Walkers and campers who travel with one pot need it to do several jobs. It boils water, cooks a simple meal, melts snow and serves as a mug. On the trail it also carries their purifier bottle. We want a camping pot with a lid, and the lid must also strain cooking water.

The pot stands on a gas stove or straight in embers, and now and then it boils dry. It is knocked about in a pack and washed with sand. The user lifts it full with one hand, and takes the hot lid off with a fingertip or a stick. Steam must always find a way out. All surfaces must be fit for food contact.

It sells in the middle of the market: cost matters, but buyers expect it to last for many years.

| Need | Target or limit |
|---|---|
| Yearly volume | 50,000 |
| Water boiled with the lid on | at least 800 ml |
| Volume marks | every 100 ml from 500 ml up, and a fluid-ounce scale; within 3% |
| Clear bore for the bottle | 88 to 89 mm, straight from the rim to 10 mm above the base |
| Packed size, lid on | fits a pouch of 110 mm inside diameter; at most 180 mm high |
| Packed top | nothing stands above the lid's edge |
| Mass with lid | at most 400 g |
| Finger space at the grip | at least 75 mm tall and 25 mm deep |
| Lifting strength | 1.5 times the brim-full weight, with no lasting bend |
| Anything that folds | stays where it is left; moves with at most 5 N |
| Straining | no opening wider than 3.5 mm |

The designer's answer:

**The bottle sets the width, the boil sets the height**

The bottle leaves me almost no choice of diameter. I take a bore of 88.8 mm, which gives 61.9 cm² of water surface, so each 100 ml is 16 mm deep. The brief asks for 800 ml under the lid. The height limit leaves room for more, so I put the top mark at 900 ml. With the rounded base corner allowed for, that mark is 146.2 mm up.

Water grows about 4% on its way to 100 °C. That is 36 ml, or 5.8 mm, so the hot surface stands at 152 mm. I hang the lid's underside at 154 mm and put the rim at 162 mm. At 900 ml the vents stay 2 mm clear of still water, which is too little for a rolling boil. At 800 ml there are about 19 mm, so that is the fill for a hard boil.

**What survives embers**

Aluminium would be lighter, but an empty pot in embers can reach its melting point. Titanium would survive, at a premium price. A coating would burn off. I choose bare 304 stainless for all the sheet and stainless spring wire for the handles and the lid's ring, though embers can soften it.

The cup is most of the mass. Its developed surface is about 530 cm², so 0.61 mm sheet gives 32 cm³ and about 255 g. At 0.76 mm the cup alone gains some 63 g, which takes the whole pot to about 430 g and over the limit. The cup stays at 0.61 mm.

A raw edge on a drinking rim is no good, so the rim curls outward through 310° into a hollow bead 3.8 mm high, with the cut edge tucked against the wall. Curling outward also keeps the bore clear. The volume ticks go outward too: ribs embossed 0.3 mm into the wall opposite the handles, readable from inside and outside. Without numerals the user would have to count up from the lowest, and the ounce ticks step by 4 and then by 5, so counting fails there. Both scales therefore carry numerals, 7 mm tall and embossed just as deep. They stand the right way round from inside and read backwards from outside.

**A grip that disappears**

A fixed handle fails on the pouch. With 25 mm of finger space and a 3.3 mm wire it reaches 73 mm from the pot's axis. With 48.5 mm of lid on the other side, that makes 122 mm against 110. A bail over the top folds well, but it gets in the way of drinking. One wire loop on an upright hinge folds flat, yet the pot could then swivel in the hand.

So I use two loops on two upright hinges, 31 mm apart. Each swings out about 155° until the grips meet in front of the pot, and each is then the other's stop. Two hinges and one closed hand make a triangle that can't swing sideways. Folded, the loops follow the wall. Beyond the point where they touch it they run flat, because the same stretch must lie flat on its mate when open. The farthest wire is 50 mm from the axis, so the folded pot needs a 100 mm circle.

The hinge has no pins. A pressed bracket of 0.76 mm sheet, 45 mm wide and 55 mm tall, has two upright channels, and the cup wall closes their backs. The two ends of each loop enter a channel from above and below, 23.5 mm each, and face each other across 8 mm.

The handles must also stay where they are left. A separate spring or catch would be one more piece to foul with soot. Instead I have the wire bent 3° too far at the channel and 4° too far at the grip's corners. The channel forces the ends straight, and they rub. I estimate 230 to 290 N of contact force in all. At the grip, 48 mm out, that gives 230 × 0.17 × 1.65 / 48 = 1.3 N greasy and 290 × 0.45 × 1.65 / 48 = 4.5 N dry. The presets hold the wire at up to about 360 MPa by estimate, which soft wire would not stand, so I order hard 301 with a yield of at least 700 MPa.

**Lifting it full**

Filled to the brim the pot holds just under a litre and weighs about 13.4 N, so the test load is 20 N. The weight acts at the pot's axis, 44 mm behind the hinges. Over the 55 mm channels that makes 20 × 44 / 55 = 16 N, or 8 N on each channel, pulling outward at the top and pushing on the wall at the bottom. Twelve spot welds in four columns carry it, and they need no holes in the cup.

For the wire I take a harsh case: one handle gets all 20 N, and its lower arm, whose bend is pulled up against the channel's foot, carries it alone as a cantilever. That gives 20 × 48 / 3.53 = 272 MPa. With the preset stress it comes to about 630 MPa, under yield in a straight wire. But a bend of 3.5 mm radius raises the stress on its inside by about half, which takes load and preset past 700 MPa.

**A lid that vents, strains and packs flat**

A tight lid would strain without being held, but it could also build pressure. I make it a loose dish with 0.5 mm of play on the diameter, its flange resting on the bead. Seven 3 mm holes near one edge give 49 mm² for steam and water. The lid weighs about 60 g, so if a fierce boil outruns the holes it lifts at 0.6 N over 62 cm², about 100 Pa. To drain, the user turns the holes to the pouring side and holds the lid down.

A fixed loop tall enough for a finger, say 20 mm, would need a lid 12 mm deeper, and that costs 74 ml or 12 mm of height. A folding ring of 2 mm wire fits the 8 mm recess. Its bow turns up so that, folded, a fingertip or stick gets under it with 4 mm of room, and its top stays 1.8 mm below the lid's edge. A small pressed saddle holds it, and its ends are preset by 1° so that it stays upright.

Folded over to the far side, the ring would lie on its bow and a fingertip couldn't get under it. So the saddle has two turned-up stops, 5 mm tall, that halt the ring's arms 10° past upright. A push of about 1.2 N on the upright bow tips the lid. That puts 1.2 × 30 / 4.1 = 9 N on the two stops, or some 100 MPa, about half of what soft 304 stands.

**Making 50,000 a year**

That volume pays for dies. The cup starts as a disc of about 275 mm. Drawing it down to 90 mm takes several draws with annealing between them, then trimming, embossing and curling. The outer base radius of 6 mm is nearly ten thicknesses, which suits drawing. The lid is shallow enough for one draw, and its holes are pierced afterwards, 1 mm clear of the corner bend. Bracket and clip are blanked and formed in one stroke each, so their channel flanks open by 15° to leave the tool. The clip's stops are turned up in the same stroke. Handles and ring come off a CNC wire bender and have only straights and arcs. Cup and lid are brushed, bracket and clip are tumbled, the wire stays as drawn, and everything is passivated. Nothing is bought in except sheet and wire.

The handles can't enter the channels once the bracket is on the cup. They are laid into the bracket first, in a jig that springs their ends into line, and the set is then welded to the wall. Next the ring is laid on the lid and the clip welded over it. The lid goes on last.

**Check against the brief**

- Volume: met; every process above suits 50,000 a year.
- Water under the lid: met, 900 ml marked, 800 ml for a hard boil.
- Marks: ticks with numerals stand at 500 to 900 ml, and at 16, 20, 25 and 30 fl oz. The 3% is to be tested on drawn cups.
- Bore: met as drawn, 88.8 mm, straight down to 6 mm above the base. Only 0.2 mm is left below the upper limit, so the dies need a tolerance to match.
- Packed size: met, 100 mm across the folded handles and 162.8 mm high.
- Packed top: met, by 1.8 mm.
- Mass: met as drawn, about 365 g against 400 g, still without the lid's catch.
- Finger space: met. It is 86 mm tall between the arms. Over the top 75 mm the depth is at least about 30 mm, least where the loop's lower diagonal cuts in.
- Lifting strength: not shown. In the harsh case the new wire yields inside its bend, and wire softened by embers, good for about 205 MPa, bends under the load's 272 MPa alone. Wider bends and thicker or heat-resistant wire have to be worked out; the bracket and its welds are to be tested.
- Lifting off the fire: the heat of the bare grips must be measured, and if a hand can't bear it they need a heat-proof cover.
- Folding parts: 1.3 to 4.5 N estimated at the handles and 0.05 to 0.2 N at the lid's ring, to be tested, also after embers, which can relax the presets. Heat that softens the wire also takes most of the preset out of it, so softened handles will hang loose, which misses the need. Would you accept that, or pay for heat-resistant spring wire?
- Straining: not met until the lid has a catch; the 3 mm holes themselves are within the limit.
- Food contact: the material is suitable; finished pots are to be tested.
- Many years of use: unproven until pots have been through knocks, sand and repeated embers.
- Cost: not costed; dies, pieces and assembly must be priced before release.

One weak spot in the model that follows can burn the user and must go before its release. Only the user's hand holds the lid while straining. The lid needs a catch that holds it to the tipped pot but leaves it play to lift for steam and opens with a fingertip or a stick; its strength has to be worked out, and it eats into the 35 g to spare.

Other points stay open too. The bracket's outer flanges are narrow, so their welds need a slim electrode and a peel test. One handle forced alone past its far stop, at about 184°, may bend the bracket at around 16 N, so it needs stiffer channels. With the lid held fast, the ring's stops start to bend at about 2.4 N on the upright bow, twice the push that tips a loose lid. Scrubbing can exceed that, so the stops must be made wider or thicker. The lid's flange ends in a cut edge that must be well deburred. The ring's preset works only between about 0.8° and 1.4°, so it has to be gauged at the bender. Just 0.05 mm more play in the clip, over the 13 mm that each end lies in it, uses up 0.2°, so each ring must also be tried once its clip is welded.

design.py (build123d, millimetres) builds the pieces and their assembly, and ends with product, the parts list, where each made piece names the folder of its shop programs. Its other words: bodies: what moves as one, the first standing still; joins: how the copies of a body hold; joints: a tree, each at 0 in the pose drawn; holds_by: the pair that keeps a setting, or hand, or load; loose: taken away before the rest moves; stops: copies that meet at the end of a range; order: each copy with the way it comes from, and how far; show: about six seconds of the product at work; carries: the load of its use; yearly: how many are made in a year; spec: the ratings, loads, sizes and flows of such a product; turn: leaves its place by turning.

FILE: design.py
from math import acos, asin, atan, cos, degrees, pi, radians, sin, tan

from build123d import *


SHEET = 0.61  # 24 gauge for the cup and the clip
PLATE = 0.76  # 22 gauge for the bracket and the lid
WIRE_PLAY = 0.3  # on the diameter, of the wires in their welded channels

# Friction: degrees that a bend is made further than it sits, so that the wire's ends lie cocked across the play and rub on both sides
HANDLE_PRESET = 3  # at both ends of a handle
GRIP_PRESET = 4  # at both corners of its grip, which keeps the loop shut on the channel; it swings with 1.3 to 4.5 N
RING_PRESET = 1  # the ring stays up, and turns with 0.2 N at most, where the lid tips at 0.36 N

# Cup
BORE_R, CUP_H, BASE_R = 44.4, 162, 6  # the bore takes the bottle; 900 ml stay below the lid's floor at 100 C
CUP_R = BORE_R + SHEET
BEAD_D = 3.8
BEAD_CURL = 310  # degrees: a hollow bead with its cut edge tucked under
TICKS_ML, TICKS_OZ, ML_PER_OZ = (500, 600, 700, 800, 900), (16, 20, 25, 30), 29.57
TICK_L, TICK_NOSE, SCALE_ANGLE = 6, 1, 7  # length and radius of the embossing ribs, degrees to each scale
TICK_H = 0.3
# Numerals of straight bars: length and width of a bar, degrees from figure to figure, and to the first figure of each scale
FIGURE_W, FIGURE_BAR, FIGURE_PITCH, ML_ANGLE, OZ_ANGLE = 3, 1, 7, 31, -17
BARS = {"a": (0, 2), "b": (1, 1), "c": (1, -1), "d": (0, -2), "e": (-1, -1), "f": (-1, 1), "g": (0, 0)}  # their middles, in half bars
FIGURES = {"0": "abcdef", "1": "bc", "2": "abged", "3": "abgcd", "4": "fgbc", "5": "afgcd", "6": "afgedc", "7": "abc", "8": "abcdefg", "9": "abgfcd"}

# Hinge bracket
BRACKET_W, BRACKET_H, BRACKET_Z, BRACKET_CORNER = 45, 55, 113.8, 2
NOTCH_W, NOTCH_DEPTH, NOTCH_CORNER = 20.5, 3, 1.4
HINGE_X, FLANK = 15.5, 15  # hinge axes, and degrees of draft on the channels' flanks
WEB_WELD_X, WEB_WELD_PITCH, FLANGE_WELD_X, FLANGE_WELD_PITCH = 9.5, 22.5, 20.8, 25
WELD_D, WELD_DEPTH = 2.4, 0.1  # the dents that the spot welder's electrode leaves

# Handles: places round the cup are in degrees from the bracket's middle
WIRE, BEND_R, HEEL_R = 3.3, 3.5, 6
END_GAP, END_CHAMFER = 8, 0.3  # the wire's ends face each other inside the channel; free, the presets bring them to 2 mm apart
LOOP_R = CUP_R + WIRE / 2
HINGE_R = LOOP_R + WIRE_PLAY / 2
HINGE = degrees(asin(HINGE_X / HINGE_R))
HINGE_Y = -HINGE_R * cos(radians(HINGE))
COCK = degrees(WIRE_PLAY / 2 / HINGE_R)
HEEL, STEP, GRIP = 47, 75.5, 80
# From LEAVE on a loop is flat: folded it lies on the wall there, open it lies flat on its mate.
LEAVE = HINGE + degrees(acos((LOOP_R - HINGE_X + WIRE / 2) / HINGE_R))
HANDLE_OPEN = 90 + LEAVE  # both grips meet
HANDLE_SWING = 184.5  # degrees that one loop swings alone, until its arms meet the wall beside the channel
ARM_BOW, RUN_BOW, BRACE_BOW = 34, 20, 90  # radii that take the loop round the wall
ARM_Z, STEP_Z, STEP_H, RUN_Z, BRACE_Z = 144.5, 66, 5, 55, 85.3

# Lid, with its origin under the middle of its floor
RIM_R, LID_DEPTH, LID_BEND = 48.5, 8, 1.5
LID_PLAY = 0.5  # on the diameter
LID_R = BORE_R - LID_PLAY / 2
LID_Z = CUP_H - LID_DEPTH
HOLES, HOLE_D, HOLE_CIRCLE_R, HOLE_PITCH = 7, 3, 39.4, 8  # pitch in degrees

# Pull
CLIP_L, RING_WIRE, RING_BEND = 26.5, 2, 3
CLIP_W, CLIP_CORNER = 22, 1.5  # over both feet
RING_W = CLIP_L + 2 * RING_BEND
RING_REACH, RING_GAP = 30, 1  # a D whose ends meet under the clip
RING_KNEE, RING_RISE = 10, 4  # beyond its knees the bow turns up for a fingertip or a stick, and stays below the rim
FLOOR_Z = LID_Z + PLATE
RING_LIFT = (RING_WIRE + WIRE_PLAY) / 2
RING_Z = FLOOR_Z + RING_LIFT
STOP_W, STOP_H, STOP_FOOT, STOP_Y = 3.5, 5, 4, 1.7  # stops turned up from the clip's far foot, which is wider from STOP_FOOT on
STOP_EDGE = STOP_H - RING_LIFT  # height of their upper edges over the ring's axis
# The leaning arms meet those edges just past upright: a fingertip can't get under a bow that is laid over
RING_SWING = 90 + degrees(acos(RING_WIRE / 2 / Vector(STOP_Y, STOP_EDGE).length) - atan(STOP_EDGE / STOP_Y))


def around(radius, angle, z=0):
    return Vector(radius * sin(radians(angle)), -radius * cos(radians(angle)), z)


def level(ml):
    """Height of the water at that volume, with what the round base corner takes away."""
    corner = (1 - pi / 4) * (BASE_R - SHEET) ** 2 * 2 * pi * BORE_R
    return SHEET + (1000 * ml + corner) / (pi * BORE_R**2)


def cup_shell(curl=BEAD_CURL, flange=0):
    """The wall, with its rim curled so many degrees; before beading it ends in a flat flange."""
    mid = SHEET / 2
    with BuildPart() as shell:
        with BuildSketch(Plane.XZ):
            with BuildLine():
                wall = FilletPolyline((0, mid), (BORE_R + mid, mid), (BORE_R + mid, CUP_H - BEAD_D / 2), radius=BASE_R - mid)
                bead = JernArc(wall @ 1, (0, 1), BEAD_D / 2 - mid, -curl)
                if flange:
                    PolarLine(bead @ 1, flange, direction=bead % 1)
            trace(line_width=SHEET)
        revolve(axis=Axis.Z)
    return shell.part


def tick_ribs(lift=0):
    """The ribs that press the ticks into the wall, grown by lift."""
    with BuildPart() as rib:
        with BuildSketch():
            SlotCenterToCenter(TICK_L, 2 * (TICK_NOSE + lift))
            split(bisect_by=Plane.XZ)
        revolve(axis=Axis.X)
    marks = [(SCALE_ANGLE, ml) for ml in TICKS_ML] + [(-SCALE_ANGLE, oz * ML_PER_OZ) for oz in TICKS_OZ]
    return [Rot(Z=angle) * Pos(0, BORE_R + TICK_H - TICK_NOSE, level(ml)) * rib.part for angle, ml in marks]


def numeral_ribs(lift=0):
    """The ribs that press the numerals into the wall, the right way round from inside, grown by lift."""
    numbers = [(ML_ANGLE, ml, ml) for ml in TICKS_ML] + [(OZ_ANGLE, oz, oz * ML_PER_OZ) for oz in TICKS_OZ]
    width = FIGURE_BAR + lift
    ribs = []
    for angle, number, ml in numbers:
        for k, figure in enumerate(str(number)):
            with BuildPart() as rib:
                with BuildSketch(Plane.XZ):
                    for bar in FIGURES[figure]:
                        x, y = BARS[bar]
                        with Locations((x * FIGURE_W / 2, y * FIGURE_W / 2)):
                            Rectangle(width + (0 if x else FIGURE_W), width + (FIGURE_W if x else 0))
                extrude(amount=TICK_NOSE + lift, both=True)
            ribs.append(Rot(Z=angle - k * FIGURE_PITCH) * Pos(0, BORE_R + TICK_H - TICK_NOSE, level(ml)) * rib.part)
    return ribs


def make_cup():
    with BuildPart() as cup:
        add(tick_ribs(SHEET) + numeral_ribs(SHEET))
        Cylinder(BORE_R + SHEET / 2, 2 * CUP_H, mode=Mode.SUBTRACT)
        add(cup_shell())
        add(tick_ribs() + numeral_ribs(), mode=Mode.SUBTRACT)
    return cup.part


def channel(wire, depth):
    """The room in a channel that opens toward +y, about the hinge's axis."""
    r = (wire + WIRE_PLAY) / 2
    with BuildSketch() as room:
        with BuildLine():
            crown = CenterArc((0, 0), r, 180 + FLANK, 180 - 2 * FLANK)
            Polyline(crown @ 1, crown @ 1 + (crown % 1) * depth, crown @ 0 - (crown % 0) * depth, crown @ 0)
        make_face()
    return room.sketch


def bracket_section(lift=0):
    """What lies under the bracket (the cup and both channels), grown by lift."""
    with BuildSketch() as section:
        Circle(CUP_R)
        with Locations((-HINGE_X, HINGE_Y), (HINGE_X, HINGE_Y)):
            add(channel(WIRE, 2 * WIRE))
        fillet(section.vertices().filter_by(lambda v: v.Y < 0 and abs(Vector(v).length - CUP_R) < 0.01), 2 * PLATE)
        if lift:
            offset(amount=lift)
    return section.sketch


def weld_marks():
    with BuildPart() as marks:
        for x, pitch in ((WEB_WELD_X, WEB_WELD_PITCH), (FLANGE_WELD_X, FLANGE_WELD_PITCH)):
            for angle in (degrees(asin(side * x / (CUP_R + PLATE))) for side in (-1, 1)):
                with BuildSketch(Plane.XZ.rotated((0, 0, angle)).offset(CUP_R + PLATE - WELD_DEPTH)):
                    with GridLocations(0, pitch, 1, 3):
                        Circle(WELD_D / 2)
                extrude(amount=2 * WELD_DEPTH)
    return marks.part


def make_bracket():
    with BuildPart() as bracket:
        with BuildSketch():
            add(bracket_section(PLATE))
            add(bracket_section(), mode=Mode.SUBTRACT)
        extrude(amount=BRACKET_H, both=True)
        with BuildSketch(Plane.XZ) as outline:
            RectangleRounded(BRACKET_W, BRACKET_H, BRACKET_CORNER)
            with GridLocations(0, BRACKET_H, 1, 2):
                Rectangle(NOTCH_W, 2 * NOTCH_DEPTH, mode=Mode.SUBTRACT)
            fillet(outline.vertices().filter_by(lambda v: abs(v.X) < HINGE_X), NOTCH_CORNER)
        extrude(amount=2 * CUP_R, mode=Mode.INTERSECT)
        add(weld_marks(), mode=Mode.SUBTRACT)
    return bracket.part


def handle_corners(side):
    """Corners of the centre line with their radii and presets, from the upper end round to the lower; side 1 is the right handle."""
    corners = [  # place, where its straight runs level with the wall, height, radius of the bend, preset
        (HINGE + COCK, HINGE, BRACKET_Z + END_GAP / 2, 0, 0),
        (HINGE - COCK, HINGE, ARM_Z, BEND_R, HANDLE_PRESET),
        ((HINGE + LEAVE) / 2, LEAVE, ARM_Z, ARM_BOW, 0),
        (GRIP, LEAVE, ARM_Z, BEND_R, GRIP_PRESET),
        (GRIP, LEAVE, STEP_Z, BEND_R, 0),
        (STEP, LEAVE, STEP_Z - STEP_H, BEND_R, 0),
        (STEP, LEAVE, RUN_Z, BEND_R, GRIP_PRESET),
        ((LEAVE + HEEL) / 2, HEEL, RUN_Z, RUN_BOW, 0),
        (HEEL, HEEL, RUN_Z, HEEL_R, 0),
        ((HEEL + HINGE) / 2, HINGE, (RUN_Z + BRACE_Z) / 2, BRACE_BOW, 0),
        (HINGE - COCK, HINGE, BRACE_Z, BEND_R, HANDLE_PRESET),
        (HINGE + COCK, HINGE, BRACKET_Z - END_GAP / 2, 0, 0),
    ]
    radius = {HINGE: HINGE_R, HEEL: LOOP_R, LEAVE: LOOP_R}
    return [(around(radius[touch] / cos(radians(place - touch)), side * place, z), *bend) for place, touch, z, *bend in corners]


def ring_corners():
    x, cock = RING_W / 2, WIRE_PLAY / 2
    half = [  # corner, radius of the bend, preset
        (Vector(RING_GAP / 2, -cock), 0, 0),
        (Vector(x, cock), RING_BEND, RING_PRESET),
        (Vector(x, -RING_KNEE), RING_BEND, 0),
        (Vector(x, -RING_REACH, RING_RISE), x, 0),
    ]
    return half + [(Vector(-at.X, at.Y, at.Z), *bend) for at, *bend in reversed(half)]


def bent_wire(corners, diameter):
    points = [corner[0] for corner in corners]
    with BuildPart() as wire:
        with BuildLine() as path:
            at = points[0]
            for before, (corner, radius, _), after in zip(points, corners[1:], points[2:]):
                way_in, way_out = (corner - before).normalized(), (after - corner).normalized()
                leg = radius * tan(radians(way_in.get_angle(way_out) / 2))
                start = corner - way_in * leg
                if start != at:
                    Line(at, start)
                at = corner + way_out * leg
                TangentArc(start, at, tangent=way_in)
            Line(at, points[-1])
        with BuildSketch(Plane(points[0], z_dir=points[1] - points[0])):
            Circle(diameter / 2)
        sweep(path=path.wire())
        chamfer(wire.faces().filter_by(GeomType.PLANE).edges(), END_CHAMFER)
    return wire.part


def make_left_handle():
    return bent_wire(handle_corners(-1), WIRE)


def make_right_handle():
    return bent_wire(handle_corners(1), WIRE)


def make_pull_ring():
    return bent_wire(ring_corners(), RING_WIRE)


def lid_shell(radius=RIM_R):
    mid = PLATE / 2
    with BuildPart() as shell:
        with BuildSketch(Plane.XZ):
            with BuildLine():
                FilletPolyline((0, mid), (LID_R - mid, mid), (LID_R - mid, LID_DEPTH + mid), (radius, LID_DEPTH + mid), radius=LID_BEND + mid)
            trace(line_width=PLATE)
        revolve(axis=Axis.Z)
    return shell.part


def strainer_holes():
    return [around(HOLE_CIRCLE_R, 180 + HOLE_PITCH * (k - (HOLES - 1) / 2)) for k in range(HOLES)]


def make_lid():
    with BuildPart() as lid:
        add(lid_shell())
        with Locations(strainer_holes()):
            Hole(HOLE_D / 2)
    return lid.part


def clip_section(lift=0):
    """What lies under the clip (the lid's floor and the channel), grown by lift."""
    with BuildSketch() as section:
        Rectangle(2 * CLIP_W, CLIP_W, align=(Align.CENTER, Align.MAX))
        with Locations((0, RING_LIFT)):
            add(channel(RING_WIRE, RING_WIRE), rotation=180)
        fillet(section.vertices().filter_by(lambda v: abs(v.Y) < 0.01 and abs(v.X) < RING_WIRE), 2 * SHEET)
        if lift:
            offset(amount=lift)
    return section.sketch


def make_pull_clip():
    mid = SHEET / 2
    with BuildPart() as clip:
        with BuildSketch(Plane.YZ):
            add(clip_section(SHEET))
            add(clip_section(), mode=Mode.SUBTRACT)
        extrude(amount=CLIP_L, both=True)
        with BuildSketch() as outline:
            with BuildLine():
                far = (RING_W + STOP_W) / 2
                half = [(CLIP_L / 2, -CLIP_W / 2), (CLIP_L / 2, STOP_FOOT), (far, STOP_FOOT), (far, CLIP_W / 2)]
                Polyline(*half, *[(-x, y) for x, y in reversed(half)], close=True)
            make_face()
            fillet(outline.vertices().filter_by(lambda v: abs(v.Y) > CLIP_W / 2 - 0.01), CLIP_CORNER)
        extrude(amount=CLIP_W, mode=Mode.INTERSECT)
        for x in (-RING_W / 2, RING_W / 2):  # a stop behind each arm of the ring
            with BuildSketch(Plane.YZ.offset(x)):
                with BuildLine():
                    FilletPolyline((STOP_Y + mid, STOP_H), (STOP_Y + mid, mid), (STOP_FOOT + 2, mid), radius=SHEET + mid)
                trace(line_width=SHEET)
            extrude(amount=STOP_W / 2, both=True)
    return clip.part


if __name__ == "__main__":
    assembly = Compound(children=[
        Location() * make_cup(),  # Cup-1
        Location((0, 0, BRACKET_Z)) * make_bracket(),  # Hinge bracket-1
        Location() * make_left_handle(),  # Left handle-1
        Location() * make_right_handle(),  # Right handle-1
        Location((0, 0, LID_Z)) * make_lid(),  # Lid-1
        Location((0, 0, FLOOR_Z)) * make_pull_clip(),  # Pull clip-1
        Location((0, 0, RING_Z)) * make_pull_ring(),  # Pull ring-1
    ])

SATIN = {"material": "stainless steel 304", "finish": "brushed stainless steel"}
TUMBLED = {"material": "stainless steel 304", "finish": "stainless steel"}
DRAWN_WIRE = {"material": "stainless spring steel 301", "finish": "stainless steel"}

product = {
    "name": "Camping pot with folding handles and strainer lid",
    "yearly": 50000,
    "pieces": {
        "Cup": {"folder": "cup", **SATIN},
        "Hinge bracket": {"folder": "bracket", **TUMBLED},
        "Left handle": {"folder": "left_handle", **DRAWN_WIRE},
        "Right handle": {"folder": "right_handle", **DRAWN_WIRE},
        "Lid": {"folder": "lid", **SATIN},
        "Pull clip": {"folder": "pull_clip", **TUMBLED},
        "Pull ring": {"folder": "pull_ring", **DRAWN_WIRE},
    },
    "bodies": {
        "pot": ["Cup-1", "Hinge bracket-1"],
        "left handle": ["Left handle-1"],
        "right handle": ["Right handle-1"],
        "lid": ["Lid-1", "Pull clip-1"],
        "ring": ["Pull ring-1"],
    },
    "joins": [
        ["Hinge bracket-1", "Cup-1", "weld"],  # twelve spot welds
        ["Pull clip-1", "Lid-1", "weld"],  # two spot welds in each foot
    ],
    "joints": [
        # The ranges are those of one handle alone; opened together they stop each other at HANDLE_OPEN
        # Handles and ring stay where they are left by the rub of their preset ends
        {"name": "left", "type": "hinge", "on": "pot", "moves": "left handle", "at": [-HINGE_X, HINGE_Y, BRACKET_Z], "axis": [0, 0, 1],
         "range": [0, HANDLE_SWING], "holds_by": ["Hinge bracket-1", "Left handle-1"]},
        {"name": "right", "type": "hinge", "on": "pot", "moves": "right handle", "at": [HINGE_X, HINGE_Y, BRACKET_Z], "axis": [0, 0, -1],
         "range": [0, HANDLE_SWING], "holds_by": ["Hinge bracket-1", "Right handle-1"]},
        {"name": "lid", "type": "turn-slide", "on": "pot", "moves": "lid", "at": [0, 0, CUP_H], "axis": [0, 0, 1],
         "range": {"slide": [0, 50], "turn": [-180, 180]}, "loose": True},  # it turns its holes to the pouring side, and lifts right off
        {"name": "pull", "type": "hinge", "on": "lid", "moves": "ring", "at": [0, 0, RING_Z], "axis": [-1, 0, 0],
         "range": [0, RING_SWING], "holds_by": ["Pull clip-1", "Pull ring-1"]},
    ],
    "stops": [
        {"joint": "left", "at": 0, "between": ["Left handle-1", "Cup-1"]},
        {"joint": "right", "at": 0, "between": ["Right handle-1", "Cup-1"]},
        {"joint": "left", "at": HANDLE_SWING, "between": ["Left handle-1", "Cup-1"]},
        {"joint": "right", "at": HANDLE_SWING, "between": ["Right handle-1", "Cup-1"]},
        {"joint": "lid.slide", "at": 0, "between": ["Lid-1", "Cup-1"]},
        {"joint": "pull", "at": 0, "between": ["Pull ring-1", "Lid-1"]},
        {"joint": "pull", "at": RING_SWING, "between": ["Pull ring-1", "Pull clip-1"]},
    ],
    "order": [
        {"put": ["Cup-1"]},
        {"group": "handles", "steps": [
            {"put": ["Hinge bracket-1"]},
            {"put": ["Left handle-1", "Right handle-1"], "from": [0, 1, 0], "travel": 20},  # a jig springs the ends into line until the welds are made
        ]},
        {"put": ["@handles"], "from": [0, -1, 0], "travel": 60},
        {"group": "cover", "steps": [
            {"put": ["Lid-1"]},
            {"put": ["Pull ring-1"], "from": [0, 0, 1], "travel": 20},
            {"put": ["Pull clip-1"], "from": [0, 0, 1], "travel": 20},
        ]},
        {"put": ["@cover"], "from": [0, 0, 1], "travel": 30},
    ],
    "carries": [{"on": ["Cup-1"], "newtons": 9}],  # 900 ml of water
    "spec": {
        "size": [98, 97, 163],
        "grams": 365,
        "loads": [  # one and a half times the full pot, shared by the grips; in use they are open
            {"on": "Left handle-1", "newtons": 10, "way": [0, 0, 1]},
            {"on": "Right handle-1", "newtons": 10, "way": [0, 0, 1]},
        ],
        "flows": [{"of": "water", "bar": 0, "in": [0, HOLE_CIRCLE_R, LID_Z - 3], "out": [0, HOLE_CIRCLE_R, FLOOR_Z + 3], "bore": HOLE_D - 0.5}],  # strainer and vent
    },
    "show": [
        {"move": {"left": HANDLE_OPEN, "right": HANDLE_OPEN}, "seconds": 1.5},
        {"move": {"pull": 90}, "seconds": 0.7},
        {"move": {"lid.slide": 50}, "seconds": 1},
        {"move": {"lid.slide": 0}, "seconds": 1},
        {"move": {"pull": 0}, "seconds": 0.6},
        {"move": {"left": 0, "right": 0}, "seconds": 1.4},
    ],
}
